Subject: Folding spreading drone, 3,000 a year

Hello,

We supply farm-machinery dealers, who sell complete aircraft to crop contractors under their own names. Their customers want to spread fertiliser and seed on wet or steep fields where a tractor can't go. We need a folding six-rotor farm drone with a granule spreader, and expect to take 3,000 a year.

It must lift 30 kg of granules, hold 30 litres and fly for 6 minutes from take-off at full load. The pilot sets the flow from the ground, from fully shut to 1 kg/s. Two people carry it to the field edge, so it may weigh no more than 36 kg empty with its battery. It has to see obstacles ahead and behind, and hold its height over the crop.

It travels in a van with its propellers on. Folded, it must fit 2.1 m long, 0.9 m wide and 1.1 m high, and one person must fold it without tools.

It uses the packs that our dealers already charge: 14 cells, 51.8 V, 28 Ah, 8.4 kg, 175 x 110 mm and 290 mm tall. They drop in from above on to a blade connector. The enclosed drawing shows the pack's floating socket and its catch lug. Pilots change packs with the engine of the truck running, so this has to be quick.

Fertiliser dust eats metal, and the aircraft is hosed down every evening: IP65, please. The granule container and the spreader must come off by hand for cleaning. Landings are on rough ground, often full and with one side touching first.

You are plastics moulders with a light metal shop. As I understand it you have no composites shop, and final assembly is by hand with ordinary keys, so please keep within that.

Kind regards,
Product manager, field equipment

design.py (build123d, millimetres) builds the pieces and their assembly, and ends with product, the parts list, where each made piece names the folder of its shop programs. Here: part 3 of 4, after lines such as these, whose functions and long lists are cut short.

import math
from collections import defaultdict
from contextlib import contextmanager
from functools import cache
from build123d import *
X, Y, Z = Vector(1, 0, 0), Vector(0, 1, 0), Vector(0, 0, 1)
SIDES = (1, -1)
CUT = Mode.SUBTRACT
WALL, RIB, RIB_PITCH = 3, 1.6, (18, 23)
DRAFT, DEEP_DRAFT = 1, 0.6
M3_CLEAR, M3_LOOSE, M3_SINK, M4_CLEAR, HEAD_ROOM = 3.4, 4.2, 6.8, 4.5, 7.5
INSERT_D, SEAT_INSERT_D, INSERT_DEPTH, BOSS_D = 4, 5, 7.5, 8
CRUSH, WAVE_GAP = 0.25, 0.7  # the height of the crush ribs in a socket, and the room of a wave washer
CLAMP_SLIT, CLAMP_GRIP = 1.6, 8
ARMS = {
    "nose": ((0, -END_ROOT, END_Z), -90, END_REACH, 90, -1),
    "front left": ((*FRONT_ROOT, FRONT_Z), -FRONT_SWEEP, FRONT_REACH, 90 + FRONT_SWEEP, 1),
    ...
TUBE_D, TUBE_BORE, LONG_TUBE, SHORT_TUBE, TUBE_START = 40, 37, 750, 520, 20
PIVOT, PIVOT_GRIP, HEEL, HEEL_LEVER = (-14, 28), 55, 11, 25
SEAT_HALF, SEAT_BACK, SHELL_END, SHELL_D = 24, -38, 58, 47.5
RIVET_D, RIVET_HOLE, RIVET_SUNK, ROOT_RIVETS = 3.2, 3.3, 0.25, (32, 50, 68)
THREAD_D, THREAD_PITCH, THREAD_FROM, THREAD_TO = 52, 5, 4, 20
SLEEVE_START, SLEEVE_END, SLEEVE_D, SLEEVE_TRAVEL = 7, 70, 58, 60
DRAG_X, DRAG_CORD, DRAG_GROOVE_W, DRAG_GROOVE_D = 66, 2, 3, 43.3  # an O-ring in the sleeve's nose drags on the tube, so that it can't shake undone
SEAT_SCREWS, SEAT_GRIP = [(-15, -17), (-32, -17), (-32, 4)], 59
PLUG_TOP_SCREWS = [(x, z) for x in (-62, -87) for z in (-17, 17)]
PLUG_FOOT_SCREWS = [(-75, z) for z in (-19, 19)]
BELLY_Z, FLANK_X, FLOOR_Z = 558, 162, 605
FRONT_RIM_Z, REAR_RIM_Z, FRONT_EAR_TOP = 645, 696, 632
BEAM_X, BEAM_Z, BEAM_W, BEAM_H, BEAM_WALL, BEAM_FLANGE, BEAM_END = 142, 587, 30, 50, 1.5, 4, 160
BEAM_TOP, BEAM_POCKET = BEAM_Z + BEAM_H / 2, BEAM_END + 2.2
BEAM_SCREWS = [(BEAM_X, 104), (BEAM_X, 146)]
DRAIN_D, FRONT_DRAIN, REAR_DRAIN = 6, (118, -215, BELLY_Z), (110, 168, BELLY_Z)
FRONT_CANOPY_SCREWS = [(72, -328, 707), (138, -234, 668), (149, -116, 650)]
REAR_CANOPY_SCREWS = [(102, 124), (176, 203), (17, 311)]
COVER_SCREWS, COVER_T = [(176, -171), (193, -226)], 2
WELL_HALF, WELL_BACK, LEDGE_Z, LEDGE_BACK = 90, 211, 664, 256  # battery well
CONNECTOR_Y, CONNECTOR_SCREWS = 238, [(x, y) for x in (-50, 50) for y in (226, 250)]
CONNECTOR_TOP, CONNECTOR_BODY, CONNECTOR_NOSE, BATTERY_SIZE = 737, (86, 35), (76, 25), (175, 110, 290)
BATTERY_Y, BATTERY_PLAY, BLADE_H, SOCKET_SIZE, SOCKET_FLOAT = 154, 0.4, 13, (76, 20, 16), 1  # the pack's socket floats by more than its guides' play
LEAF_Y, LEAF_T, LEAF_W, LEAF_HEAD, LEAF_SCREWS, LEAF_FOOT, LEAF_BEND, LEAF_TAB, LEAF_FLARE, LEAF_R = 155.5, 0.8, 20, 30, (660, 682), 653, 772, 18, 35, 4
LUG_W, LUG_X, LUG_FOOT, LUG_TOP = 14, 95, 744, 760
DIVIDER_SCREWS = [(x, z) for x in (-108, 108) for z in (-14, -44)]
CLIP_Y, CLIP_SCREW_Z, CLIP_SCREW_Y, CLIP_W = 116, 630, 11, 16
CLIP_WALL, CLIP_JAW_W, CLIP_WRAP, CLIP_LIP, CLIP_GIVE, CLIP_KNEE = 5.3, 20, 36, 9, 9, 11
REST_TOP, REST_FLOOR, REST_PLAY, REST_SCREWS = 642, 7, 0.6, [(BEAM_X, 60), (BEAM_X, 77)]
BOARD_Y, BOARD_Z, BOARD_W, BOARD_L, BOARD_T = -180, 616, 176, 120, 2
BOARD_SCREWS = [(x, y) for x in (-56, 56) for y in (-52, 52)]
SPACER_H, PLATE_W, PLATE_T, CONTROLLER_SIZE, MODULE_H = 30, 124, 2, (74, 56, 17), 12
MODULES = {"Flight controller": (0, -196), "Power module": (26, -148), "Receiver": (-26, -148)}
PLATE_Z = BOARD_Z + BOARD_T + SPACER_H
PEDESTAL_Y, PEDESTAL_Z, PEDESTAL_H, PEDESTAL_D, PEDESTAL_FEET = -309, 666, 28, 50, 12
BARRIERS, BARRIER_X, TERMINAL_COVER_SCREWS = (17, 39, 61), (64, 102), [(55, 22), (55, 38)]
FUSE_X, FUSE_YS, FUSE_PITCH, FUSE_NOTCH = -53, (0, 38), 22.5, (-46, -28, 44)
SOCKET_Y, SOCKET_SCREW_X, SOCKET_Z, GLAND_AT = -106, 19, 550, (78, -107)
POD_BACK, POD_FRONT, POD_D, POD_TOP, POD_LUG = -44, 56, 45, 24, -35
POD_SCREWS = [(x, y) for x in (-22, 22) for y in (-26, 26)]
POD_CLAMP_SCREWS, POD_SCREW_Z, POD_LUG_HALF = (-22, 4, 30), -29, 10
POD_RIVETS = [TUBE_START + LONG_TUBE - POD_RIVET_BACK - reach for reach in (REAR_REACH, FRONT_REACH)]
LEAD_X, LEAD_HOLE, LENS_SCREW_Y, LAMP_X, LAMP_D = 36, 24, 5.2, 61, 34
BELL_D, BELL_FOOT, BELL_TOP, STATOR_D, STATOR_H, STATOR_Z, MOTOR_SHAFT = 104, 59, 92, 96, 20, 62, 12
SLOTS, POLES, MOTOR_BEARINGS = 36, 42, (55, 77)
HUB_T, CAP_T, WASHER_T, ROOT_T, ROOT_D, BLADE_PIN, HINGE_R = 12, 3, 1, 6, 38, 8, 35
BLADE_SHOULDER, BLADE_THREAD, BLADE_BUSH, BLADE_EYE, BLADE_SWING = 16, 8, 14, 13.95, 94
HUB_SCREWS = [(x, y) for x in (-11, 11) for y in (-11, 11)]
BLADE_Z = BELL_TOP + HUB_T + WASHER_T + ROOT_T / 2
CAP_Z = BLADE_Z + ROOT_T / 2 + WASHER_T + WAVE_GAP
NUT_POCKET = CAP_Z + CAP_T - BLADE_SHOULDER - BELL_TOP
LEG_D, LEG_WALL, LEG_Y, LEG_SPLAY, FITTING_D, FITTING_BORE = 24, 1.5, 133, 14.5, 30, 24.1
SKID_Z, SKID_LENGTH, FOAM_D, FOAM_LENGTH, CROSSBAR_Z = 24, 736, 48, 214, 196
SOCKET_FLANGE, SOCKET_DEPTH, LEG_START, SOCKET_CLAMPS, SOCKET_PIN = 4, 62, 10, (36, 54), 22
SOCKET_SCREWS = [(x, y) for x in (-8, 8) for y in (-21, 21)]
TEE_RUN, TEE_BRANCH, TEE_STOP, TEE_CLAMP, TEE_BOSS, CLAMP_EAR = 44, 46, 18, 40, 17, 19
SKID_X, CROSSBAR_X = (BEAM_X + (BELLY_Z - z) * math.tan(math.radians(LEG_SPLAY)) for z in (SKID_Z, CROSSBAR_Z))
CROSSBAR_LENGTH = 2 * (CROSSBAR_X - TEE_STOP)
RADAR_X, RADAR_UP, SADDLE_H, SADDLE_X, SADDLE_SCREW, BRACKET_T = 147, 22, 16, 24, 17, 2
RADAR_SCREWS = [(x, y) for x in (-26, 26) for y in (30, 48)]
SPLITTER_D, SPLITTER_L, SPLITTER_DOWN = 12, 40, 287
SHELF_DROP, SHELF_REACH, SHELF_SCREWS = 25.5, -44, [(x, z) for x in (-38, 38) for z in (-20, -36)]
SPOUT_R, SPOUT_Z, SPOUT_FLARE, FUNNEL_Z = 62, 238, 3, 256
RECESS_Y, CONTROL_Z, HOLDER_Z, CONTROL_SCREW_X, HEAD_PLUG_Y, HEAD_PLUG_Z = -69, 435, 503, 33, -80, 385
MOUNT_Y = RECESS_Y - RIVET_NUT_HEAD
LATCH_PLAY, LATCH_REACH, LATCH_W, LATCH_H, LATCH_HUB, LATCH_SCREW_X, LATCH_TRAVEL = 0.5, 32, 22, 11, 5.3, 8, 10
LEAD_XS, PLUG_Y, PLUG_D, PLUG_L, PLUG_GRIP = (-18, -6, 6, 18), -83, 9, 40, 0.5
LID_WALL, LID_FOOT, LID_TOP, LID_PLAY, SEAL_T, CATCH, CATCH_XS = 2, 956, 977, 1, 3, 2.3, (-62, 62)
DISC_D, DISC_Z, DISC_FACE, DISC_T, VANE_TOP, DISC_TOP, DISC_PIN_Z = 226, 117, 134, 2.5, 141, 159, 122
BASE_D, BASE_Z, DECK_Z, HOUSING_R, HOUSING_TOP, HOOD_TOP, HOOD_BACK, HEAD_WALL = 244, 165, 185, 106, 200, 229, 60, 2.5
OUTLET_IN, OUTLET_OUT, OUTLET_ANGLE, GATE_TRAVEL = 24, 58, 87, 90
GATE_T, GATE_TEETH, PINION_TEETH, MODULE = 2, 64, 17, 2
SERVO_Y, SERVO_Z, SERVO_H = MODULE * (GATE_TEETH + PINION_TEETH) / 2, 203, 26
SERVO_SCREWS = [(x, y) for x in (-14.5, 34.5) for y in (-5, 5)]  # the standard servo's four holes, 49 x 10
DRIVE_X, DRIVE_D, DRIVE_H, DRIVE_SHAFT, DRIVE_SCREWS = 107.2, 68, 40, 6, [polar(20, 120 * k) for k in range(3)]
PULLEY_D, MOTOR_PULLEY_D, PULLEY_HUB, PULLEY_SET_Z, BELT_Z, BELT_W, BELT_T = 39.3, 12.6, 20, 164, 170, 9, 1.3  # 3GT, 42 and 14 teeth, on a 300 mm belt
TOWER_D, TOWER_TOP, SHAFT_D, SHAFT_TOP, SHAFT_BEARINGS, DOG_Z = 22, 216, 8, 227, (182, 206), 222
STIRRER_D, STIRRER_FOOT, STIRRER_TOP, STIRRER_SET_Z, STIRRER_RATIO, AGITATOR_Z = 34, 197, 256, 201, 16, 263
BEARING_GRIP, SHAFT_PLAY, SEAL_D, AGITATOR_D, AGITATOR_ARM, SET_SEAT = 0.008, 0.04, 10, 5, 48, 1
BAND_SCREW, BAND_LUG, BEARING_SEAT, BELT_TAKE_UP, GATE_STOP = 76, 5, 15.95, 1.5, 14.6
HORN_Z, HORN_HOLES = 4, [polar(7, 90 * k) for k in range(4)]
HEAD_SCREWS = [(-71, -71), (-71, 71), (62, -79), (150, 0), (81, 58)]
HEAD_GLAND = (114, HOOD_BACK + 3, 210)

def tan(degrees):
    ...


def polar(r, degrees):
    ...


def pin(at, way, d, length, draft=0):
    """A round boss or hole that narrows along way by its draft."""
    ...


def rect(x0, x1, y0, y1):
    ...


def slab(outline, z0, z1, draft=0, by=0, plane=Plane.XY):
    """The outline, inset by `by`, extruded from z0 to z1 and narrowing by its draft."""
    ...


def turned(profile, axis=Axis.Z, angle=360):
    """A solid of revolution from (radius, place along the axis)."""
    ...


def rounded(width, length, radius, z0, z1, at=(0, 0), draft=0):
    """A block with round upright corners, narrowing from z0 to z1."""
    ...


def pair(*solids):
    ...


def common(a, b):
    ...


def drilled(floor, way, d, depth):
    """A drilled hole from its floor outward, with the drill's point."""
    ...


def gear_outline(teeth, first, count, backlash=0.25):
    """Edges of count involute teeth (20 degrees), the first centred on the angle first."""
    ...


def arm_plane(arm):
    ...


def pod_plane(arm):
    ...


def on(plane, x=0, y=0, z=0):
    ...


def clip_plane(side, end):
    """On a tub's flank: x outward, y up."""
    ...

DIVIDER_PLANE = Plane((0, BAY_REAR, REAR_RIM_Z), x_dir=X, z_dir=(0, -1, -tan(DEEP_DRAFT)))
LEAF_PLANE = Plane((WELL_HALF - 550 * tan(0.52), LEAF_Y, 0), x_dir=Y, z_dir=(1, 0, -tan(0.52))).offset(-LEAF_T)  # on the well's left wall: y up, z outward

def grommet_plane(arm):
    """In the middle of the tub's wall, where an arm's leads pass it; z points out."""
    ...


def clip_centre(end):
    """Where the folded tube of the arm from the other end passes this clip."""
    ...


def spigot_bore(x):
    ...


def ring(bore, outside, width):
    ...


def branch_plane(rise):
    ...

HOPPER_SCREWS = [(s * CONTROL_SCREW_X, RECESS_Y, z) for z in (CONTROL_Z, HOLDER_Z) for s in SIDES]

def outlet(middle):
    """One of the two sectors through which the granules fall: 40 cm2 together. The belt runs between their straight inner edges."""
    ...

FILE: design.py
def make_band_clamp():
    r, h = SPOUT_R, 8
    half = [(r + 0.6, h), (r + 0.6, 5.2), (r + SPOUT_FLARE + 0.6, 1.2)]  # only the flanks of the V bear
    with BuildPart() as band:
        add(turned([*half, *((x, -z) for x, z in reversed(half)), (r + 4, -h + 0.4), (r + 6.5, -4), (r + 6.5, 4), (r + 4, h - 0.4)]))
        split(bisect_by=Plane.XZ.offset(-1), keep=Keep.BOTTOM)
        add(pair(slab(rect(r + 4.5, BAND_SCREW + 6, -6.8, 6.8), -1, -BAND_LUG - 4, DRAFT, plane=Plane.XZ)))
        # The lugs are channels: one holds a screw's head by its flats, the other takes a wave washer and a knurled nut
        add([slab(rect(s * (r + 7.5), s * (BAND_SCREW + 7), -w, w), -BAND_LUG, -BAND_LUG - 5, -DRAFT, plane=Plane.XZ) for s, w in ((1, 3.6), (-1, 4.7))], mode=CUT)
        add(pair(pin((BAND_SCREW, 0, 0), Y, M4_CLEAR, 6)), mode=CUT)
    return band.part


def make_gate():
    teeth = gear_outline(GATE_TEETH, -2 * 360 / GATE_TEETH, 21)
    with BuildPart() as gate:
        with BuildSketch():
            add(Face(Wire([*teeth.edges(), *(Edge.make_line(teeth @ t, (0, 0)) for t in (0, 1))])))
            Circle(OUTLET_OUT + 3.2)
            Circle(TOWER_D / 2 + 0.2, mode=CUT)
            for middle in (0, 180):
                Polygon(*outlet(middle), align=None, mode=CUT)
        extrude(amount=GATE_T)
    return gate.part


def make_gate_pinion():
    with BuildPart() as pinion:
        extrude(Face(gear_outline(PINION_TEETH, 90, PINION_TEETH)), HORN_Z, Z)
        add([pin((*p, HORN_Z), Z, 2.8, 2, DRAFT) for p in HORN_HOLES])  # pegs that the servo's horn drives
        add([pin((0, 0, 2), -Z, 6.2, 2, -DRAFT), pin((0, 0, 0), Z, M3_CLEAR, HORN_Z)], mode=CUT)
    return pinion.part


def make_gate_servo():
    with BuildPart() as servo:
        add([rounded(40, 20, 2, DECK_Z + 7, DECK_Z + 7 + SERVO_H, (10, 0)), rounded(55, 19, 2, SERVO_Z - 2.5, SERVO_Z, (10, 0))])
        add([pin((0, 0, DECK_Z), Z, 6.1, 15), *(pin((*p, SERVO_Z), -Z, M3_CLEAR, 3) for p in SERVO_SCREWS)], mode=CUT)
    return servo.part


def make_servo_output():
    with BuildPart() as output:
        add([pin((0, 0, HORN_Z), Z, 20, 2.2), pin((0, 0, HORN_Z), Z, 6, 10.5)])  # shaft and disc horn (four holes on a 14 mm circle) as one
        add([pin((*p, HORN_Z), Z, 3, 8) for p in ((0, 0), *HORN_HOLES)], mode=CUT)
    return output.part


def make_disc_motor():
    r, bore, top = DRIVE_D / 2, DRIVE_SHAFT / 2 + 0.03, DECK_Z + DRIVE_H
    with BuildPart() as motor:
        add(turned([(bore, DECK_Z - 2), (8, DECK_Z - 2), (8, DECK_Z), (r, DECK_Z), (r, top - 2), (r - 2, top), (bore, top)]))
        add([pin((*p, DECK_Z), Z, 3, 7) for p in DRIVE_SCREWS], mode=CUT)
    return motor.part


def make_disc_motor_shaft():
    """It shows at the motor's back, where the press bears on it while the pulley goes on."""
    with BuildPart() as shaft:
        add(pin((0, 0, BELT_Z - 1), Z, DRIVE_SHAFT, DECK_Z + DRIVE_H - BELT_Z + 1))
        chamfer(shaft.edges().group_by(Axis.Z)[0], 0.4)
    return shaft.part

def make_motor_pulley():
    r, bore = MOTOR_PULLEY_D / 2, DRIVE_SHAFT / 2 - 0.01
    with BuildPart() as pulley:
        add(turned([(bore, -1.3), (8, -1.3), (8, -0.3), (r, -0.3), (r, BELT_W + 0.3), (8, BELT_W + 0.3), (8, BELT_W + 1.3), (bore, BELT_W + 1.3)]))
    return pulley.part


def make_pulley():
    """Its hub reaches under the deck's skirt, where a straight key gets at the set screw."""
    r, hub, foot, top = PULLEY_D / 2, PULLEY_HUB / 2, PULLEY_SET_Z - 3.5 - BELT_Z, SHAFT_BEARINGS[0] - BELT_Z
    with BuildPart() as pulley:
        add(turned([(SHAFT_D / 2, foot), (hub, foot), (hub, -1), (r, -1), (r, BELT_W + 1.3), (5.2, BELT_W + 1.3), (5.2, top), (SHAFT_D / 2, top)]))
        add(pin((0, 0, PULLEY_SET_Z - BELT_Z), X, 3, hub), mode=CUT)
    return pulley.part


def make_disc_belt():
    c, s = polar(1, math.degrees(math.acos((PULLEY_D - MOTOR_PULLEY_D) / 2 / DRIVE_X)))
    with BuildPart() as belt:
        with BuildSketch():
            for more, mode in ((BELT_T, Mode.ADD), (0, CUT)):
                big, small = PULLEY_D / 2 + more, MOTOR_PULLEY_D / 2 + more
                with BuildLine():
                    strands = [Line((big * c, side * big * s), (DRIVE_X + small * c, side * small * s)) for side in SIDES]
                    ThreePointArc(strands[0] @ 0, (-big, 0), strands[1] @ 0)
                    ThreePointArc(strands[0] @ 1, (DRIVE_X + small, 0), strands[1] @ 1)
                make_face(mode=mode)
        extrude(amount=BELT_W)
    return belt.part


def make_disc_shaft():
    foot, start, shoulder = DISC_Z + 1, SHAFT_BEARINGS[0], SHAFT_BEARINGS[1] + 5
    r, seat = (SHAFT_D - SHAFT_PLAY) / 2, (SHAFT_D + BEARING_GRIP) / 2  # k5 seat for the 688 bearings
    with BuildPart() as shaft:
        with BuildSketch(Plane.XZ):
            Polygon((0, foot), (r - 0.5, foot), (r, foot + 0.5), (r, start), (seat, start + 0.3), (seat, shoulder), (SEAL_D / 2, shoulder),
                    (SEAL_D / 2, SHAFT_TOP - 0.5), (SEAL_D / 2 - 0.5, SHAFT_TOP), (0, SHAFT_TOP), align=None)
        revolve()
        add([pin((-10, 0, z), X, 3, 20) for z in (DISC_PIN_Z, DOG_Z)], mode=CUT)
        add(drilled((SHAFT_D / 2 - SET_SEAT + 0.25, 0, PULLEY_SET_Z), X, 3.2, 2), mode=CUT)  # dimple for the pulley's set screw
    return shaft.part


def make_stirrer_gearbox():
    """It sits on the bearing tower like a cap, and so also shields the shaft's seal."""
    r, socket, bore = STIRRER_D / 2, TOWER_D / 2 - 0.1, SEAL_D / 2 + 0.03
    with BuildPart() as case:
        add(turned([(socket + 0.5, STIRRER_FOOT), (r, STIRRER_FOOT), (r, STIRRER_TOP - 6), (8, STIRRER_TOP), (bore, STIRRER_TOP), (bore, SHAFT_TOP + 6.1), (9.2, SHAFT_TOP + 6.1),
                    (9.2, TOWER_TOP), (socket, TOWER_TOP), (socket, STIRRER_FOOT + 0.5)]))
        add(pin((-r, 0, STIRRER_SET_Z), X, 3, 2 * r), mode=CUT)
    return case.part


def make_stirrer_input():
    with BuildPart() as hub:
        add(pin((0, 0, TOWER_TOP + 1.5), Z, 18, SHAFT_TOP + 1.5 - TOWER_TOP))
        add([pin((0, 0, SHAFT_TOP + 0.5), -Z, SEAL_D + 0.1, 20), slab(rect(-10, 10, -1.55, 1.55), TOWER_TOP, DOG_Z + 1.55)], mode=CUT)  # the shaft's cross pin drives it by this slot
    return hub.part


def make_stirrer_output():
    with BuildPart() as output:
        add([pin((0, 0, SHAFT_TOP + 3.1), Z, 18, 2.9), pin((0, 0, SHAFT_TOP + 6), Z, SEAL_D, AGITATOR_Z + 3 - SHAFT_TOP)])
        add([pin((-10, 0, AGITATOR_Z), X, AGITATOR_D + 0.1, 20), pin((0, 0, AGITATOR_Z), Z, 3, 10)], mode=CUT)
    return output.part


def make_agitator():
    with BuildPart() as agitator:
        with BuildLine(Plane.XZ) as path:
            arm = Line((-AGITATOR_ARM, 0), (AGITATOR_ARM - 14, 0))
            bend = JernArc(arm @ 1, arm % 1, 10, 60)
            PolarLine(bend @ 1, 16, 60)
        with BuildSketch(Plane.YZ.offset(-AGITATOR_ARM)):
            Circle(AGITATOR_D / 2)
        sweep(path=path.line)
    return agitator.part


def disc_blank():
    """Flat, so that the granules leave level and pass under the height radar."""
    r, under = DISC_D / 2, DISC_FACE - DISC_T
    with BuildPart() as disc:
        with BuildSketch(Plane.XZ):
            Polygon((0, DISC_Z), (7, DISC_Z), (7.3, under), (22, under), (22.3, DISC_Z), (24.7, DISC_Z), (25, under), (r - 0.05, under), (r, DISC_FACE), (7.5, DISC_FACE), (7, DISC_TOP), (0, DISC_TOP), align=None)
        revolve()
        side = slab([(6, under + 1), (r - 1, under + 1), (r - 1.5, VANE_TOP), (19, VANE_TOP), (17, DISC_TOP - 1), (6, DISC_TOP - 1)], -5, 5, plane=Plane.XZ)
        vane = common(side, slab(rect(0, r, -1.4, 1.4), under, DISC_TOP, DRAFT))
        rib = common(slab([(23.5, under + 1), (23.5, DISC_Z + 5), (r - 3, under - 1), (r - 2.5, under + 1)], -5, 5, plane=Plane.XZ), slab(rect(0, r, -1, 1), under + 1, DISC_Z, DRAFT))
        add([fin.rotate(Axis.Z, 60 * k + turn) for fin, turn in ((vane, 0), (rib, 30)) for k in range(6)])
        add([pin((0, 0, under + 1), Z * s, SHAFT_D - 0.8, 32, -DEEP_DRAFT) for s in SIDES], mode=CUT)
    return disc.part


def make_spreader_disc():
    with BuildPart() as disc:
        add(disc_blank())
        add(pin((0, 0, DISC_Z), Z, SHAFT_D, 50), mode=CUT)
        add(pin((-10, 0, DISC_PIN_Z), X, 3, 20), mode=CUT)
        add([pin((s * 30, 0, DISC_PIN_Z), -X * s, 5, 10) for s in SIDES], mode=CUT)
    return disc.part


def make_disc_pin():
    return ring(1.8, 3, 16)


def make_shaft_bearing_inner():
    return ring(SHAFT_D, 10.6, 5)


def make_shaft_bearing_outer():
    return ring(10.8, 16, 5)


def make_shaft_seal():
    with BuildPart() as seal:
        add(turned([(8, 0), (8, 4), (5.6, 4), (SEAL_D / 2 - 0.1, 2.5), (5.6, 1.6), (6, 3), (7, 3), (7, 0)]))
    return seal.part


# ---------------------------------------------------------------- supply and flight electronics

def make_distribution_board():
    with BuildPart() as board:
        with BuildSketch():
            Rectangle(BOARD_W, BOARD_L)
            with Locations(*BOARD_SCREWS):
                Circle(1.6, mode=CUT)
            with Locations(*((FUSE_X, y - FUSE_PITCH / 2) for y in FUSE_YS)):  # the fuse holders' pegs
                Circle(1.35, mode=CUT)
        extrude(amount=BOARD_T)
    return board.part


def make_controller_plate():
    with BuildPart() as plate:
        with BuildSketch():
            RectangleRounded(PLATE_W, BOARD_L - 4, 5)
            Polygon(*rect(-PLATE_W, *FUSE_NOTCH), align=None, mode=CUT)  # the fuses are changed through it
            with Locations(*BOARD_SCREWS, *TERMINAL_COVER_SCREWS):
                Circle(M3_CLEAR / 2, mode=CUT)
        extrude(amount=PLATE_T)
    return plate.part


def make_terminal_cover():
    """A roof over the two main lugs, with walls that keep them apart and from turning."""
    with BuildPart() as cover:
        add(slab([(49, 15.6), (BARRIER_X[1] + 0.3, 15.6), (BARRIER_X[1] + 0.3, 62.4), (62, 62.4), (62, 45), (49, 45)], 0, COVER_T, DRAFT))
        add([slab(rect(*BARRIER_X, y - 1.1, y + 1.1), 0, -SPACER_H - 1, DEEP_DRAFT) for y in BARRIERS])
        add([pin((*p, 0), Z, M3_CLEAR, COVER_T, -DRAFT) for p in TERMINAL_COVER_SCREWS], mode=CUT)
    return cover.part


def make_antenna_pedestal():
    with BuildPart() as pedestal:
        add(pin((0, 0, PEDESTAL_H), -Z, PEDESTAL_D, 2.5, DRAFT))
        for s in SIDES:
            add(pin((0, s * PEDESTAL_FEET, 0), Z, 11, PEDESTAL_H, -DRAFT))
            add([pin((0, s * PEDESTAL_FEET, 2), Z, 7, PEDESTAL_H, -DRAFT), pin((0, s * PEDESTAL_FEET, 0), Z, M3_CLEAR, 3)], mode=CUT)
    return pedestal.part


def module(width, length, height):
    with BuildPart() as case:
        add(rounded(width, length, 4, 0, height))
        chamfer(case.edges().group_by(Axis.Z)[-1], 1)
    return case.part


def make_flight_controller():
    return module(*CONTROLLER_SIZE)


def make_power_module():
    return module(40, 26, MODULE_H)


def make_receiver():
    return module(36, 26, MODULE_H)


def make_satellite_antenna():
    with BuildPart() as puck:
        add(pin((0, 0, 0), Z, PEDESTAL_D - 2, 14))
        fillet(puck.edges().group_by(Axis.Z)[-1], 4)
    return puck.part


def make_payload_socket():  # drawn with its plug in it, as one
    with BuildPart() as socket:
        add([rounded(50, 22, 3, SOCKET_Z, FLOOR_Z), pin((0, 0, FLOOR_Z), Z, 17.6, 7)])
        add([slab(rect(x - 0.8, x + 0.8, -12, -10), SOCKET_Z, SOCKET_Z + 30) for x in (-12, 0, 12)] + [slab(rect(-26, 26, -12, -10.2), z, z + 1.5) for z in (SOCKET_Z + 10, SOCKET_Z + 20)], mode=CUT)
        add([pin((s * SOCKET_SCREW_X, 0, FLOOR_Z), -Z, 3, 8) for s in SIDES], mode=CUT)
    return socket.part


def connector_blades(play=0):
    """Twelve pointed blades, or with play their slots, whose mouths are funnels."""
    tip, plans = CONNECTOR_TOP + BLADE_H, [rect(x - 1, x + 1, CONNECTOR_Y - 5, CONNECTOR_Y + 5) for x in range(-33, 34, 6)]
    spans = [(CONNECTOR_TOP, tip + 1.5, 0), (CONNECTOR_TOP + 2.5, CONNECTOR_TOP, -30)] if play else [(CONNECTOR_TOP - 1, tip - 1.2, 0), (tip - 1.2, tip, 30)]
    return [slab(plan, *span, -play) for plan in plans for span in spans]


def make_battery_connector():
    foot = LEDGE_Z + 6
    with BuildPart() as connector:
        add([rounded(110, 36, 3, foot, foot + 3, (0, CONNECTOR_Y)), rounded(*CONNECTOR_BODY, 3, foot, REAR_RIM_Z, (0, CONNECTOR_Y))])
        add([rounded(*CONNECTOR_NOSE, 3, REAR_RIM_Z, CONNECTOR_TOP, (0, CONNECTOR_Y)), *connector_blades()])
        add([pin((*p, foot), Z, M3_CLEAR, 3) for p in CONNECTOR_SCREWS], mode=CUT)
    return connector.part


def make_battery():
    foot, (w, l, h), y, under = BELLY_Z + 4, BATTERY_SIZE, BATTERY_Y, CONNECTOR_TOP + 1
    with BuildPart() as battery:
        add([rounded(w, l, 8, foot, foot + h, (0, y)), rounded(84, 60, 4, under, under + 59, (0, CONNECTOR_Y - 13))])
        add(slab([(-60, foot + h - 1), (-50, foot + h + 30), (50, foot + h + 30), (60, foot + h - 1), (48, foot + h - 1), (42, foot + h + 20), (-42, foot + h + 20), (-48, foot + h - 1)], -y - 10, -y + 10, plane=Plane.XZ))
        add(slab([(w / 2 - 0.5, LUG_FOOT), (LUG_X, LUG_TOP - 2), (LUG_X, LUG_TOP), (w / 2 - 0.5, LUG_TOP)], -LEAF_Y - LUG_W / 2, -LEAF_Y + LUG_W / 2, plane=Plane.XZ))
        add(rounded(*(size + 2 * SOCKET_FLOAT for size in SOCKET_SIZE[:2]), 3, under, under + SOCKET_SIZE[2], (0, CONNECTOR_Y)), mode=CUT)
    return battery.part


def make_battery_socket():
    with BuildPart() as socket:
        add(rounded(*SOCKET_SIZE[:2], 2, CONNECTOR_TOP + 1, CONNECTOR_TOP + 1 + SOCKET_SIZE[2], (0, CONNECTOR_Y)))
        add(connector_blades(0.05), mode=CUT)
    return socket.part


# ---------------------------------------------------------------- standard parts

def hexagon(across_flats):
    return [polar(across_flats / math.sqrt(3), 60 * k) for k in range(6)]


def cap_screw(d, length):
    head, key = {3: (5.5, 2.5), 4: (7, 3)}[d]
    with BuildPart() as screw:
        add(turned([(0, -length), (d / 2 - 0.35, -length), (d / 2, -length + 0.35), (d / 2, 0), (head / 2, 0), (head / 2, d - 0.3), (head / 2 - 0.3, d), (0, d)]))
        add(slab(hexagon(key), d, d * 0.45), mode=CUT)
    return screw.part


def button_screw(d, length):
    head, high, key = {3: (5.7, 1.65, 2), 8: (14, 4.4, 5)}[d]
    with BuildPart() as screw:
        with BuildSketch(Plane.XZ):
            with BuildLine():
                Polyline((key * 0.6, high), (0, high), (0, -length), (d / 2 - 0.4, -length), (d / 2, -length + 0.4), (d / 2, 0), (head / 2, 0), (head / 2, high * 0.15))
                RadiusArc((head / 2, high * 0.15), (key * 0.6, high), -head * 0.6)
            make_face()
        revolve()
        add(slab(hexagon(key), high, high * 0.4), mode=CUT)
    return screw.part


def lock_nut(d):
    flats, high, total = {3: (5.5, 2.4, 4), 4: (7, 3.2, 5), 6: (10, 5.2, 7), 8: (13, 6.8, 9.2)}[d]
    with BuildPart() as nut:
        add([slab(hexagon(flats), 0, high), pin((0, 0, high), Z, flats * 0.94, total - high, 15)])
        Hole(d / 2)
    return nut.part


def make_cover_screw():
    return button_screw(3, 8)


def make_pivot_screw():
    return button_screw(8, 65)


def make_seat_screw():
    return cap_screw(3, 10)


def make_clamp_screw():
    return cap_screw(3, 12)


def make_sunk_screw():
    with BuildPart() as screw:
        add(turned([(0, -12), (1.15, -12), (1.5, -11.65), (1.5, -1.86), (3.36, 0), (0, 0)]))
        add(slab(hexagon(2), 0, -1.2), mode=CUT)
    return screw.part


def make_head_screw():
    return cap_screw(3, 25)


def make_cross_screw():
    return cap_screw(3, 40)


def make_frame_screw():
    return cap_screw(4, 12)


def make_pod_screw():
    return cap_screw(4, 20)


def make_hub_screw():
    return cap_screw(4, 30)


def make_saddle_screw():
    return cap_screw(4, 40)


def make_small_nut():
    return lock_nut(3)


def make_clamp_nut():
    return lock_nut(4)


def make_pivot_nut():
    return lock_nut(8)


def make_blade_nut():
    return lock_nut(6)


def blind_rivet(head, grip):
    """As set, from its head's outline and the grip behind which its end swells."""
    r = RIVET_D / 2
    with BuildPart() as rivet:
        add(turned([*head, (r, -grip), (r + 0.6, -grip - 0.6), (r + 0.6, -grip - 1.6), (r, -grip - 2.2), (0, -grip - 2.2)]))
    return rivet.part


def make_root_rivet():
    return blind_rivet([(0, 0), (3, 0), (RIVET_D / 2, -0.8)], TUBE_D / 2 - RIVET_SUNK - spigot_bore(ROOT_RIVETS[0]))


def make_pod_rivet():
    return blind_rivet([(0, 0.9), (1.4, 0.9), (3.2, 0.3), (3.2, 0), (RIVET_D / 2, 0)], (POD_D - TUBE_BORE) / 2 + 0.1)


def make_band_screw():
    with BuildPart() as screw:
        add([turned([(0, -20), (1.55, -20), (2, -19.5), (2, 0), (0, 0)]), slab(hexagon(7), 0, 2.8)])
    return screw.part


def make_band_nut():
    with BuildPart() as nut:
        add(turned([(2, 0), (4, 0), (4, 5.2), (8, 5.2), (8, 9.2), (2, 9.2)]))
    return nut.part


def make_band_washer():
    return ring(4.3, 9, 0.5)


def make_set_screw():
    with BuildPart() as screw:
        add(turned([(0, -6), (1.15, -6), (1.5, -5.65), (1.5, 0), (0, 0)]))
        add(slab(hexagon(1.5), 0, -2), mode=CUT)
    return screw.part


def make_insert():
    with BuildPart() as insert:
        add(pin((0, 0, 0), -Z, INSERT_D, 5))
        Hole(1.5)
    return insert.part


def make_seat_insert():
    with BuildPart() as insert:
        add(pin((0, 0, 0), -Z, SEAT_INSERT_D, 6))
        Hole(2)
    return insert.part


def make_spacer():
    with BuildPart() as spacer:
        add([slab(hexagon(5.5), 0, SPACER_H), pin((0, 0, 0), -Z, 3, 6)])
        add(pin((0, 0, SPACER_H), -Z, 3, 8), mode=CUT)
    return spacer.part


def make_cable_gland():
    with BuildPart() as gland:
        add([turned([(0, -8), (6, -8), (6, 5.5), (8.4, 5.5), (8.3, 16.5), (6, 22), (0, 22)]), slab(hexagon(15), 0, 3.5)])
        Hole(2.5)
    return gland.part


# ---------------------------------------------------------------- where each copy goes, in the order of assembly

places, bodies = defaultdict(list), defaultdict(list, frame=[])
joins, joints, drives, limbs, followers, stack = [], [], [], [], [], [[]]


def copy(piece, at=Location(), body="frame"):
    places[piece].append(at.location if isinstance(at, Plane) else at)
    name = f"{piece}-{len(places[piece])}"
    bodies[body].append(name)
    return name


def step(copies, way=None, travel=40, **more):
    stack[-1].append({"put": copies, **({"from": tuple(Vector(way)), "travel": travel} if way is not None else {}), **more})
    return copies


def put(piece, at=Location(), way=None, travel=40, body="frame", join=None):
    name = step([copy(piece, at, body)], way, travel)[0]
    if join:
        joins.extend([name, other, join[0]] for other in join[1:])
    return name


@contextmanager
def group(name, way, travel, **more):
    """A sub-assembly that is built aside and then goes in as one."""
    stack.append([])
    yield
    steps = stack.pop()
    stack[-1].append({"group": name, "steps": steps})
    step(["@" + name], way, travel, **more)


def fasten(piece, points, way, travel=14, body="frame"):
    return step([copy(piece, Plane(Vector(p), z_dir=way), body) for p in points], way, travel)


def inserts(host, points, way, piece="Insert"):
    joins.extend([name, host, "press"] for name in fasten(piece, [Vector(p) - way * 0.1 for p in points], way, 8))


def bolt(points, way, grip, screw="Clamp screw", nut="Small nut", travel=14):
    fasten(screw, points, way, travel)
    fasten(nut, [p - way * grip for p in points], -way, 11 if nut == "Pivot nut" else 7)


def rivet(piece, points, way, behind, body="frame"):
    joins.extend([name, behind, "stake"] for name in fasten(piece, points, way, body=body))


def either_side(points):
    return [Vector(s * x, y, z) for s in SIDES for x, y, z in points]


def build_body():
    front = put("Front tub")
    inserts(front, either_side(FRONT_CANOPY_SCREWS + [(*p, FRONT_EAR_TOP) for p in COVER_SCREWS]) + [(x, BOARD_Y + y, BOARD_Z) for x, y in BOARD_SCREWS] + [(0, PEDESTAL_Y + s * PEDESTAL_FEET, PEDESTAL_Z) for s in SIDES], Z)
    beam_seals = lambda end: step([copy("Beam seal", Plane((s * BEAM_X, end * BEAM_POCKET, BEAM_Z), x_dir=X, z_dir=-Y * end)) for s in SIDES], -Y * end, 80)
    beam_seals(-1)
    step([copy("Beam", Pos(s * BEAM_X, 0, BEAM_Z)) for s in SIDES], Y, 80)
    with group("rear body", Y, 80):
        rear = put("Rear tub")
        inserts(rear, either_side([(*p, REAR_RIM_Z) for p in REAR_CANOPY_SCREWS]) + [(*p, LEDGE_Z + 6) for p in CONNECTOR_SCREWS], Z)
        beam_seals(1)
    for arm in ARMS:
        wall = grommet_plane(arm)
        put("Lead grommet", wall, wall.z_dir, 65, join=("snap", front if wall.origin.Y < 0 else rear))
    step([copy(piece, Rot(0, 0, turn)) for piece in ("Hopper rest A", "Hopper rest B") for turn in (0, 180)], Z, 100)
    fasten("Frame screw", either_side([(x, end * y, BEAM_TOP + up) for up, screws in ((8, BEAM_SCREWS), (REST_FLOOR, REST_SCREWS)) for x, y in screws for end in SIDES]), Z, 40)
    for side, hand in zip(SIDES, ("left", "right")):
        plane, name = Plane((side * BEAM_X, 0, BEAM_TOP), x_dir=X * side, z_dir=Z), f"{hand} hopper latch"
        latch = put("Hopper latch", plane, Z, body=name)
        spring, _ = fasten("Latch spring", [on(plane, s * LATCH_SCREW_X, 0, LATCH_HUB) for s in SIDES], Z)
        fasten("Latch screw", [on(plane, s * LATCH_SCREW_X) for s in SIDES], Z, 20)
        joints.append({"name": name, "type": "slide", "on": "frame", "moves": name, "at": plane.origin, "axis": plane.x_dir, "range": [0, LATCH_TRAVEL], "holds_by": [spring, latch]})
    put("Divider", DIVIDER_PLANE, DIVIDER_PLANE.y_dir, 90)
    bolt([on(DIVIDER_PLANE, *p, BRACKET_T) for p in DIVIDER_SCREWS], DIVIDER_PLANE.z_dir, BRACKET_T + WALL, "Sunk screw")
    for piece, end in (("Front clip", -1), ("Rear clip", 1)):
        for side, hand in zip(SIDES, ("left", "right")):
            plane, (cx, cy), arm = clip_plane(side, end), clip_centre(end), f"{'front' if end > 0 else 'rear'} {hand}"
            clip = put(piece, plane, plane.x_dir)
            low, high = sorted(cy - end * y for y in (CLIP_KNEE, 30))  # the free jaw bends about a point a quarter of the way along it
            limbs.append({"name": f"{arm} clip jaw", "of": clip, "box": [[cx - 27, low, -CLIP_W], [cx + 25, high, CLIP_W]], "at": on(plane, cx - 21, cy - end * CLIP_KNEE), "axis": plane.z_dir * -end, "range": [0, CLIP_GIVE]})
            followers.append({"joint": f"{arm} clip jaw", "between": [clip, f"Long arm tube-{[name for name in ARMS if ' ' in name].index(arm) + 1}"], "toward": -1})
            bolt([on(plane, 3.5, 0, s * CLIP_SCREW_Y) for s in SIDES], plane.x_dir, 3.5 + WALL)
    for tub, drain in ((front, FRONT_DRAIN), (rear, REAR_DRAIN)):
        for at in either_side([drain]):
            put("Drain valve", Pos(at), -Z, 12, join=("snap", tub))
    put("Battery latch", LEAF_PLANE, -X)
    for z in LEAF_SCREWS:
        bolt([on(LEAF_PLANE, 0, z)], -LEAF_PLANE.z_dir, LEAF_T + WALL * 1.6 - 2 * (z - 553) * tan(0.52), "Cover screw")
    put("Battery connector", way=Z, travel=60)
    fasten("Cover screw", [(*p, LEDGE_Z + 9) for p in CONNECTOR_SCREWS], Z)
    put("Payload socket", Pos(0, SOCKET_Y, 0), -Z)
    fasten("Cover screw", [(s * SOCKET_SCREW_X, SOCKET_Y, FLOOR_Z + WALL) for s in SIDES], Z)
    fasten("Cable gland", [(*GLAND_AT, FLOOR_Z)], -Z, 30)
    put("Distribution board", Pos(0, BOARD_Y, BOARD_Z), Z, 100)
    fasten("Spacer", [(x, BOARD_Y + y, BOARD_Z + BOARD_T) for x, y in BOARD_SCREWS], Z)


def build_arm(arm):
    hinge, side = arm_plane(arm), " " in arm
    body, out = f"{arm} arm", hinge.x_dir
    face = lambda x: SEAT_HALF + x * tan(DEEP_DRAFT)
    seat = put("Side seat" if side else "End seat", hinge)
    for s in SIDES:
        if side:
            inserts(seat, [on(hinge, x, y, s * face(x)) for x, y in SEAT_SCREWS], hinge.z_dir * s, "Seat insert")
        else:
            inserts(seat, [on(hinge, x, -s * face(x), z) for x, z in (PLUG_TOP_SCREWS if s > 0 else PLUG_FOOT_SCREWS)], Z * s)
    with group(body, out, 90):
        collar = put("Root collar", hinge, body=body)
        tube = put("Long arm tube" if side else "Short arm tube", Plane(on(hinge, TUBE_START), x_dir=out, z_dir=Z), out, 70, body, ("glue", collar))
        for s in SIDES:
            rivet("Root rivet", [on(hinge, x, 0, s * (TUBE_D / 2 - RIVET_SUNK)) for x in ROOT_RIVETS], hinge.z_dir * s, collar, body)
    with group(f"{arm} sleeve", out, 790, lead=THREAD_PITCH, at=hinge.origin):
        sleeve = put("Lock sleeve", hinge, body=f"{arm} sleeve")
        drag, = step([copy("Sleeve ring", Plane(on(hinge, DRAG_X), z_dir=out), f"{arm} sleeve")], in_place="opened")
    undone = 360 * SLEEVE_TRAVEL / THREAD_PITCH  # the sleeve is off its thread after three turns and slides the rest
    first = {f"{arm} lock": undone}
    if "front" in arm:  # the rear arm folds first, and the front one passes under it
        behind = arm.replace("front", "rear")
        first |= {f"{behind} lock": undone, f"{behind} fold": ARMS[behind][3]}
    joints.append({"name": f"{arm} fold", "type": "hinge", "on": "frame", "moves": body, "at": on(hinge, *PIVOT), "axis": hinge.z_dir, "range": [0, ARMS[arm][3]], "after": first, "holds_by": [sleeve, seat]})
    joints.append({"name": f"{arm} lock", "type": "screw", "on": body, "moves": f"{arm} sleeve", "at": hinge.origin, "axis": out, "pitch": THREAD_PITCH, "range": [0, undone], "comes_out": True, "holds_by": [drag, tube]})
    build_pod(arm, tube)


def fit_arm(arm):
    """The shops build each arm with its seat, sleeve and pod on; fitting it takes only keys."""
    hinge, side = arm_plane(arm), " " in arm
    with group(f"{arm} set", hinge.x_dir, 90):
        build_arm(arm)
    for s in SIDES:
        if side:
            fasten("Frame screw", [on(hinge, *p, s * SEAT_GRIP / 2) for p in SEAT_SCREWS], hinge.z_dir * s)
        else:
            fasten("Seat screw", [on(hinge, x, -s * (SEAT_HALF + WALL) + 0.5 * (s > 0), z) for x, z in (PLUG_TOP_SCREWS if s > 0 else PLUG_FOOT_SCREWS)], Z * s)
    up = Z if side else X
    fasten("Pivot bush", [on(hinge, *PIVOT) - up * PIVOT_GRIP / 2], up, 65)
    bolt([on(hinge, *PIVOT) + up * PIVOT_GRIP / 2], up, PIVOT_GRIP, "Pivot screw", "Pivot nut", 70)


def build_pod(arm, tube):
    pod, body, rotor = pod_plane(arm), f"{arm} arm", f"{arm} rotor"
    out = pod.x_dir
    with group(f"{arm} pod", out, 150):
        motor = step([*(copy(piece, pod, body) for piece in ("Motor base", "Motor stator", "Motor winding")), *(copy(piece, pod, rotor) for piece in ("Motor rotor", "Motor magnets")),
                      *(copy("Motor bearing", pod.offset(z), body) for z in MOTOR_BEARINGS)])
        put("Speed controller", pod, -Z, body=body)
        put("Pod clamp", pod, -Z, body=body, join=("clamp", tube))
        fasten("Cross screw", [on(pod, *p, POD_TOP - 3) for p in POD_SCREWS], -Z, 60, body)
    for s in SIDES:
        rivet("Pod rivet", [on(pod, POD_RIVETS["front" in arm], s * POD_D / 2)], pod.y_dir * s, tube, body)
    fasten("Pod screw", [on(pod, x, -POD_LUG_HALF, POD_SCREW_Z) for x in POD_CLAMP_SCREWS], -pod.y_dir, 25, body)
    with group(f"{arm} lamp", out, 30):
        lens = put("Lamp lens", pod, body=body)
        put("Lamp board", Plane(on(pod, LAMP_X), x_dir=pod.y_dir, z_dir=out), -out, 20, body, ("glue", lens))
    fasten("Cover screw", [on(pod, POD_FRONT + 2.5, s * LENS_SCREW_Y, POD_SCREW_Z) for s in SIDES], out, body=body)
    joints.append({"name": rotor, "type": "hinge", "on": body, "moves": rotor, "at": on(pod, z=BLADE_Z), "axis": Z})
    drives.append({"joint": rotor, "by": [motor[1], motor[3]], "rated": 4.5, "peak": 10, "speed": 24000})


def build_propeller(arm):
    pod, rotor = pod_plane(arm), f"{arm} rotor"
    hub = Plane(pod.origin, x_dir=pod.y_dir, z_dir=Z)
    roots = {f"{arm} blade {letter}": Plane(on(hub, s * HINGE_R), x_dir=hub.x_dir * s, z_dir=Z) for s, letter in zip(SIDES, "ab")}
    with group(f"{arm} propeller", Z, 40):
        put("Propeller hub", hub.offset(BELL_TOP), body=rotor)
        for name, root in roots.items():
            put("Blade washer", root.offset(BELL_TOP + HUB_T), Z, body=rotor)
            with group(name, Z, 40):
                wing = put("Blade CCW" if ARMS[arm][4] > 0 else "Blade CW", root.offset(BLADE_Z), body=name)
                put("Blade bush", root.offset(BLADE_Z - ROOT_T / 2), Z, 12, name, ("press", wing))
            washer = put("Blade washer", root.offset(BLADE_Z + ROOT_T / 2), Z, body=rotor)
            put("Blade spring", root.offset(CAP_Z - WAVE_GAP), Z, body=rotor)
            joints.append({"name": name, "type": "hinge", "on": rotor, "moves": name, "at": on(root, z=BLADE_Z), "axis": Z, "range": [-BLADE_SWING, BLADE_SWING], "holds_by": [washer, wing]})
        put("Hub plate", hub.offset(CAP_Z), Z, body=rotor)
        fasten("Blade bolt", [on(root, z=CAP_Z + CAP_T) for root in roots.values()], Z, 32, rotor)
        step([copy("Blade nut", Plane(on(root, z=BELL_TOP + NUT_POCKET), x_dir=root.x_dir, z_dir=-Z), rotor) for root in roots.values()], -Z, 12)
    fasten("Hub screw", [on(hub, *p, CAP_Z + CAP_T) for p in HUB_SCREWS], Z, 40, rotor)


def leg_plane(side, end):
    """From the top of a leg down its axis; x points outward."""
    return Plane((side * BEAM_X, end * LEG_Y, BELLY_Z), x_dir=(side, 0, tan(LEG_SPLAY)), z_dir=(side * tan(LEG_SPLAY), 0, -1))


def radar_plane(end):
    return Plane((RADAR_X, end * LEG_Y, CROSSBAR_Z), x_dir=-X * end, z_dir=Y * end)


def splitter_plane():
    leg = leg_plane(1, -1)
    return Plane(on(leg, 0, -(LEG_D + SPLITTER_D) / 2, SPLITTER_DOWN), x_dir=leg.x_dir, z_dir=leg.z_dir)


def clamp_tee(plane, rise):
    branch = branch_plane(rise)
    bolt([on(plane, *on(branch, s * CLAMP_EAR, 0, TEE_CLAMP)) + plane.y_dir * CLAMP_GRIP / 2 for s in SIDES], plane.y_dir, CLAMP_GRIP)


def pin_tee(plane):
    bolt([on(plane, y=TEE_BOSS)], plane.y_dir, 2 * TEE_BOSS, "Cross screw", travel=45)


def build_landing_gear():
    legs = {}
    for end in (-1, 1):
        sockets = {}
        for side in SIDES:
            flange = Plane(leg_plane(side, end).origin, x_dir=X * side, z_dir=Z)
            sockets[side] = put("Leg socket", flange, -Z)
            fasten("Frame screw", [on(flange, *p, -SOCKET_FLANGE) for p in SOCKET_SCREWS], -Z)
        tees = {s: Plane((s * CROSSBAR_X, end * LEG_Y, CROSSBAR_Z), x_dir=-leg_plane(s, end).x_dir, z_dir=-leg_plane(s, end).z_dir) for s in SIDES}
        # The crossbar goes up with the left leg; the right leg is then pushed through its tee
        with group(f"{'front' if end < 0 else 'rear'} trestle", leg_plane(1, end).z_dir, 70):
            bar = put("Crossbar", Plane((-CROSSBAR_LENGTH / 2, end * LEG_Y, CROSSBAR_Z), z_dir=X))
            for side in SIDES:
                put("Crossbar tee", tees[side], X * side, join=("clamp", bar))
                clamp_tee(tees[side], LEG_SPLAY)
            legs[1, end] = put("Leg", leg_plane(1, end).offset(LEG_START), leg_plane(1, end).z_dir, 420, join=("clamp", sockets[1]))
            pin_tee(tees[1])
        legs[-1, end] = put("Leg", leg_plane(-1, end).offset(LEG_START), leg_plane(-1, end).z_dir, 420, join=("clamp", sockets[-1]))
        pin_tee(tees[-1])
        for leg in (leg_plane(s, end) for s in SIDES):
            fasten("Cover screw", [on(leg, 0, FITTING_D / 2 + 2, SOCKET_PIN)], leg.y_dir)
            bolt([on(leg, CLAMP_EAR, 0, along) + Y * end * CLAMP_GRIP / 2 for along in SOCKET_CLAMPS], Y * end, CLAMP_GRIP)
    for side in SIDES:
        down = leg_plane(side, 1).z_dir
        tees = {end: Plane((side * SKID_X, end * LEG_Y, SKID_Z), x_dir=-down, z_dir=Y) for end in SIDES}
        with group(f"{'left' if side > 0 else 'right'} skid", down, 50):
            skid = put("Skid", Plane((side * SKID_X, -SKID_LENGTH / 2, SKID_Z), x_dir=-down, z_dir=Y))
            for end, plane in tees.items():
                put("Skid tee", plane, Y * end, 280, join=("clamp", legs[side, end]))
                pin_tee(plane)
                put("Skid sleeve", Plane(plane.origin + Y * end * (TEE_RUN / 2 + 0.5), z_dir=Y * end), Y * end, 230, join=("press", skid))
        for plane in tees.values():
            clamp_tee(plane, 0)

def build_radars():
    for end, bracket, bar in ((-1, "Front radar bracket", "Crossbar-1"), (1, "Rear radar bracket", "Crossbar-2")):
        plane = radar_plane(end)
        for s in SIDES:
            for saddle in step([copy("Radar saddle", Plane(on(plane, x * SADDLE_X), x_dir=X, z_dir=plane.z_dir * s)) for x in SIDES], plane.z_dir * s, 13):
                joins.append([saddle, bar, "clamp"])
        put(bracket, plane, plane.z_dir, 80)
        bolt([on(plane, x * SADDLE_X, y * SADDLE_SCREW, -SADDLE_H) for x in SIDES for y in SIDES], -plane.z_dir, 2 * SADDLE_H + BRACKET_T, "Saddle screw", "Clamp nut", 42)
        put("Obstacle radar", plane, plane.z_dir)
        fasten("Cover screw", [on(plane, *p, SADDLE_H) for p in RADAR_SCREWS], -plane.z_dir, 90)
        if end > 0:
            put("Height radar", plane, -Z)
            fasten("Cover screw", [on(plane, x, -SHELF_DROP, z) for x, z in SHELF_SCREWS], Z, 60)
    splitter = put("Radar splitter", splitter_plane(), Y, 15)
    strap, = step([copy("Cable tie", splitter_plane())], in_place="tied")
    joins.extend([strap, other, "tie"] for other in (splitter, "Leg-1"))


def build_electronics():
    with group("controller deck", Z, 100):
        plate = put("Controller plate", Pos(0, BOARD_Y, PLATE_Z))
        put("Terminal cover", Pos(0, BOARD_Y, PLATE_Z + PLATE_T), Z)
        bolt([Vector(x, BOARD_Y + y, PLATE_Z + PLATE_T + COVER_T) for x, y in TERMINAL_COVER_SCREWS], Z, PLATE_T + COVER_T, "Seat screw")
    fasten("Cover screw", [(x, BOARD_Y + y, PLATE_Z + PLATE_T) for x, y in BOARD_SCREWS], Z)
    for piece, at in MODULES.items():
        put(piece, Pos(*at, PLATE_Z + PLATE_T), Z, join=("glue", plate))  # on adhesive foam pads
    pedestal = put("Antenna pedestal", Pos(0, PEDESTAL_Y, PEDESTAL_Z), Z, 60)
    fasten("Cover screw", [(0, PEDESTAL_Y + s * PEDESTAL_FEET, PEDESTAL_Z + 2) for s in SIDES], Z, 40)
    put("Satellite antenna", Pos(0, PEDESTAL_Y, PEDESTAL_Z + PEDESTAL_H), Z, join=("glue", pedestal))


def build_covers():
    for side in SIDES:
        put("Ear cover", Plane((0, 0, FRONT_EAR_TOP + COVER_T * (side < 0)), x_dir=X * side, z_dir=Z * side), Z, 60)
    fasten("Cover screw", either_side([(*p, FRONT_EAR_TOP + COVER_T) for p in COVER_SCREWS]), Z)
    for end in ("Front", "Rear"):
        put(f"{end} gasket", way=Z, travel=55, join=("glue", f"{end} tub-1"))
    put("Front canopy", way=Z, travel=100)
    step([copy("Rear canopy")], path=[(0, 0, 54), (0, 90, 0), (0, 0, 60)])  # from behind, under the battery latch's tab
    fasten("Cover screw", [p + Z * COVER_T for p in either_side(FRONT_CANOPY_SCREWS + [(*p, REAR_RIM_Z) for p in REAR_CANOPY_SCREWS])], Z, 40)


def hopper_wall(z):
    return Plane((0, MOUNT_Y, z), x_dir=X, z_dir=-Y)


def build_hopper():
    with group("hopper", Z, 560, aside={f"Hopper latch-{k}": (s * LATCH_TRAVEL, 0, 0) for k, s in enumerate(SIDES, 1)}):
        hopper = put("Hopper", join=("rests", *(f"Hopper rest {hand}-{k}" for hand in "AB" for k in (1, 2))))
        rivet("Rivet nut", HOPPER_SCREWS, -Y, hopper)
        put("Spreader controller", hopper_wall(CONTROL_Z), -Y)
        holder = put("Plug holder", hopper_wall(HOLDER_Z), -Y)
        fasten("Clamp screw", [(x, MOUNT_Y - WALL, z) for x, _, z in HOPPER_SCREWS], -Y)
        for x in LEAD_XS:
            put("Inline plug", Pos(x, PLUG_Y, HOLDER_Z), -Y, 20, join=("press", holder))  # pushed in past the jaws' lips, which also retain it
    with group("lid", Z, 40):
        put("Hopper lid", join=("snap", hopper))
        put("Lid seal", Pos(0, 0, LID_TOP - LID_WALL - SEAL_T), -Z, join=("press", "Hopper lid-1"))
    tether, = step([copy("Lid tether")], in_place="tied")
    joins.extend([tether, other, "tie"] for other in (hopper, "Hopper lid-1"))


def build_spreader():
    with group("spreader", -Z, 50):
        deck = put("Spreader deck")
        lower, upper = ([copy("Shaft bearing outer", Pos(0, 0, z)), copy("Shaft bearing inner", Pos(0, 0, z), "disc")] for z in SHAFT_BEARINGS)
        with group("disc spindle", Z, 110):  # pressed into the tower by a sleeve on the outer ring
            shaft = put("Disc shaft", body="disc")
            step(upper, -Z, 100)  # pressed to the shoulder by a sleeve on the inner ring, with the shaft's head on the anvil
        step(lower, -Z, 75)  # pressed by both rings at once; a stepped anvil backs the shaft's head and the tower's rim
        for outer, inner in (lower, upper):
            joins.extend([[outer, deck, "press"], [shaft, inner, "press"]])
        put("Shaft seal", Pos(0, 0, TOWER_TOP - 4), Z, join=("press", deck))  # a fitting sleeve takes its lip past the cross hole
        put("Gate", Pos(0, 0, DECK_Z + 0.1), Z, body="gate")
        put("Disc pin", Plane((-8, 0, DOG_Z), z_dir=X), X, 20, "disc", ("press", shaft))
        step([copy("Stirrer gearbox"), copy("Stirrer input", body="disc"), copy("Stirrer output", body="stirrer")], Z)
        for s in SIDES:
            fasten("Set screw", [(s * (TOWER_D / 2 + 3.5), 0, STIRRER_SET_Z)], X * s, 10)
        with group("disc motor", Z, 40):
            motor = step([copy("Disc motor", Pos(DRIVE_X, 0, 0)), copy("Disc motor shaft", Pos(DRIVE_X, 0, 0), "disc drive")])
            put("Motor pulley", Pos(DRIVE_X, 0, BELT_Z), -Z, 15, "disc drive", ("press", motor[1]))
        fasten("Cover screw", [(DRIVE_X + x, y, DECK_Z - WALL) for x, y in DRIVE_SCREWS], -Z, 25)
        put("Pulley", Pos(0, 0, BELT_Z), -Z, 70, "disc")
        fasten("Set screw", [(SHAFT_D / 2 - SET_SEAT + 6, 0, PULLEY_SET_Z)], X, 10, "disc")
        step([copy("Disc belt", Pos(0, 0, BELT_Z))], in_place="wound")
        with group("spreader cover", Z, 80):
            housing = put("Spreader housing")
            inserts(housing, [(*p, DECK_Z) for p in HEAD_SCREWS] + [(x, SERVO_Y + y, SERVO_Z) for x, y in SERVO_SCREWS], -Z)
            fasten("Cable gland", [HEAD_GLAND], Y)
            servo = step([copy("Gate servo", Pos(0, SERVO_Y, 0)), copy("Servo output", Pos(0, SERVO_Y, DECK_Z + 0.3), "gate drive")], -Z, 50)
            fasten("Cover screw", [(x, SERVO_Y + y, SERVO_Z - 2.5) for x, y in SERVO_SCREWS], -Z, 25)
            put("Gate pinion", Pos(0, SERVO_Y, DECK_Z + 0.3), -Z, 20, "gate drive")
            fasten("Cover screw", [(0, SERVO_Y, DECK_Z + 2.3)], -Z, body="gate drive")
        put("Spreader base", way=-Z, travel=60)
        fasten("Head screw", [(*p, BASE_Z) for p in HEAD_SCREWS], -Z, 30)
        put("Agitator", Pos(0, 0, AGITATOR_Z), X, 60, "stirrer")
        fasten("Set screw", [(0, 0, AGITATOR_Z + AGITATOR_D / 2 + 6)], Z, 10, "stirrer")
        put("Spreader disc", way=-Z, travel=50, body="disc")
        put("Disc pin", Plane((-8, 0, DISC_PIN_Z), z_dir=X), X, 45, "disc", ("press", shaft))
    for s in SIDES:
        put("Band clamp", Plane((0, 0, SPOUT_Z), x_dir=X * s, z_dir=Z), Y * s, 40, join=("clamp", "Hopper-1", housing))
    for s in SIDES:
        head = Plane((s * BAND_SCREW, s * BAND_LUG, SPOUT_Z), x_dir=X, z_dir=Y * s)
        put("Band screw", head, head.z_dir, 25)
        for piece, up in (("Band washer", 0), ("Band nut", 0.5)):
            fasten(piece, [on(head, z=-2 * BAND_LUG - up)], -head.z_dir)
    ratio = GATE_TEETH / PINION_TEETH
    for name, at, span in (("disc", (0, 0), None), ("stirrer", (0, 0), None), ("disc drive", (DRIVE_X, 0), None), ("gate", (0, 0), [0, GATE_TRAVEL]), ("gate drive", (0, SERVO_Y), None)):
        joints.append({"name": name, "type": "hinge", "on": "frame", "moves": name, "at": (*at, DECK_Z), "axis": Z, **({"range": span} if span else {})})
    drives.append({"joint": "disc", "by": motor, "rated": 1, "peak": 1.5, "speed": 7800})  # 0.34 N m through 3:1; the driver limits the current to 4.5 A
    drives.append({"joint": "gate", "by": servo, "rated": 2.5, "peak": 6, "speed": 90})
    return [{"follows": "disc drive", "drive": "disc", "between": ["Motor pulley-1", "Pulley-1"], "belt": "Disc belt-1"},
            {"follows": "stirrer", "drive": "disc", "ratio": 1 / STIRRER_RATIO, "between": ["Stirrer output-1", "Stirrer input-1"], "unit": True},
            {"follows": "gate drive", "drive": "gate", "ratio": -ratio, "between": ["Gate pinion-1", "Gate-1"]}]


def build_aircraft():
    build_body()
    for arm in ARMS:
        fit_arm(arm)
    build_landing_gear()
    build_radars()
    build_electronics()
    build_covers()
    build_hopper()
    couples = build_spreader()
    for arm in ARMS:
        build_propeller(arm)
    battery, _ = step([copy("Battery"), copy("Battery socket")], Z, 440)
    joins.append([battery, "Battery latch-1", "snap"])
    return couples


def show():
    undone = 360 * SLEEVE_TRAVEL / THREAD_PITCH
    spin = lambda turns: {f"{arm} rotor": 360 * turns * row[4] for arm, row in ARMS.items()}
    blades = lambda part: {f"{arm} blade {letter}": s * part * (-76 if " " in arm else 76) for arm in ARMS for s, letter in zip(SIDES, "ab")}
    locks = lambda part: {"move": {f"{arm} lock": undone * part for arm in ARMS} | blades(part), "seconds": 0.8}
    folds = lambda front, part: {"move": {f"{arm} fold": row[3] * part for arm, row in ARMS.items() if ("front" in arm) == front}, "seconds": 1}
    return [{"move": spin(2), "seconds": 1, "steady": True}, {"light": True, "seconds": 0.1},
            {"move": spin(6) | {"disc": 1080, "gate": GATE_TRAVEL}, "seconds": 2, "steady": True}, {"move": spin(9) | {"disc": 1800, "gate": 0}, "seconds": 1.5, "steady": True},
            locks(1), folds(False, 1), folds(True, 1), folds(True, 0), folds(False, 0), locks(0)]


# ---------------------------------------------------------------- wiring
# +BAT   51.8 V from the battery through the blade connector: 160 A in loaded hover, 480 A for a second or two; 35 mm2 through the left beam to the distribution board.
#        Six XT90 sockets feed the speed controllers by AWG10 (26 A each, 80 A peak); each motor's three phases plug straight into its controller.
# +AUX   51.8 V, fuse 2 A, to the power module, which gives +12V (3 A) to the flight controller and, through that, to the three radars on CAN.
# +5V    from the flight controller to the satellite antenna and the receiver. Each lamp takes 12 V from its own speed controller.
# +LOAD  51.8 V, fuse 5 A, through the payload socket to the spreader controller, which drives the disc motor (3 A, 4.5 at most) and the gate servo (7.4 V).
#        It closes the gate as the motor's current passes 3 A, and reports an empty hopper when it falls. Both fuses are cartridges in holders.
# There is no stop button: the radio disarms the motors, they stop when the throttle signal fails, and the battery has its own switch.

AS_LED = 0  # a dressed lead is cut to the length of its way
CAN_GH, CAN_M8 = ("CANH", "CANL", "GND"), ("CANH", "GND", "CANL")  # pins 2 to 4, after the supply, of a DroneCAN socket (JST GH) and a CiA 303-1 plug (M8)


def run(*way, cover=None, dressed=False):
    """Ends and holds by name, each followed by its free length and the points it is led through."""
    via = [tuple(p) if isinstance(p, Vector) else p for p in way]
    return {"via": via} | {word: value for word, value in (("cover", cover), ("dressed", dressed)) if value}


def end_at(copy_name, by, at, out, row=None, **more):
    return {"on": copy_name, "by": by, "at": tuple(at), "out": tuple(out), **({"row": tuple(row)} if row is not None else {}), **more}


def module_socket(piece, by, x, y, row=Y):
    high = CONTROLLER_SIZE[2] if piece == "Flight controller" else MODULE_H
    return end_at(f"{piece}-1", by, Vector(*MODULES[piece], PLATE_Z + PLATE_T + high) + Vector(x, y), Z, row, keyed="marked sleeves")


def board_socket(ref, **more):
    return {"board": "Distribution board-1", "ref": ref, "keyed": "marked sleeves", **more}


def tie(copy_name, at, along=Z):
    return {"tie": copy_name, "at": tuple(at), "along": tuple(along)}


# Each motor's leads, as if on the +x side: the way to the tie in the front tub, that tie, the controller's port, and the free lengths
# in the arm, to the socket, to the controller, and from the grommet to the first tie
MOTOR_LEADS = {
    "nose": ([(30, -260, 620), (70, -258, 616)], (92, -250, 644), -22, (690, 144, 125, 130)),
    "front left": ([(116, -220, 608)], (102, -228, 640), -11, (860, 95, 130, 84)),
    "rear left": ([(142, 146, 600), (142, -172, 600), (108, -194, 604)], (102, -194, 640), 11, (875, 94, 675, 48)),
    "tail": ([(141, 168, 576), (142, -184, 576), (110, -202, 596)], (102, -200, 640), 11, (690, 85, 680, 110)),
    "rear right": ([(142, 146, 600), (142, -172, 600), (108, -188, 604)], (102, -188, 640), 22, (875, 90, 675, 48)),
    "front right": ([(116, -220, 608)], (102, -228, 640), -11, (860, 95, 130, 84)),
}
# The three rear arms part at an XT90 pair in the rear tub: the way to the tie there, tie and pair with their directions, the signal lead's lane, and the length to the pair
SIDE_PARTING = ([], ((128.5, 250, 632), (0, 0, -1)), ((142, 186, 603), (0, -1, 0)), [(123, 226, 614), (124, 186, 606), (132, 158, 596), (132, -166, 596), (116, -176, 640)], 63)
PARTINGS = {"rear left": SIDE_PARTING, "rear right": SIDE_PARTING,
            "tail": ([(26, 272, 640), (66, 268, 634)], ((85.7, 251.7, 624), (0.6, -0.7, -0.4)), ((121, 200, 588), (0.5, -0.8, -0.33)),
                     [(104, 222, 612), (122, 180, 600), (132, 156, 589), (132, -166, 589), (116, -182, 640)], 55)}
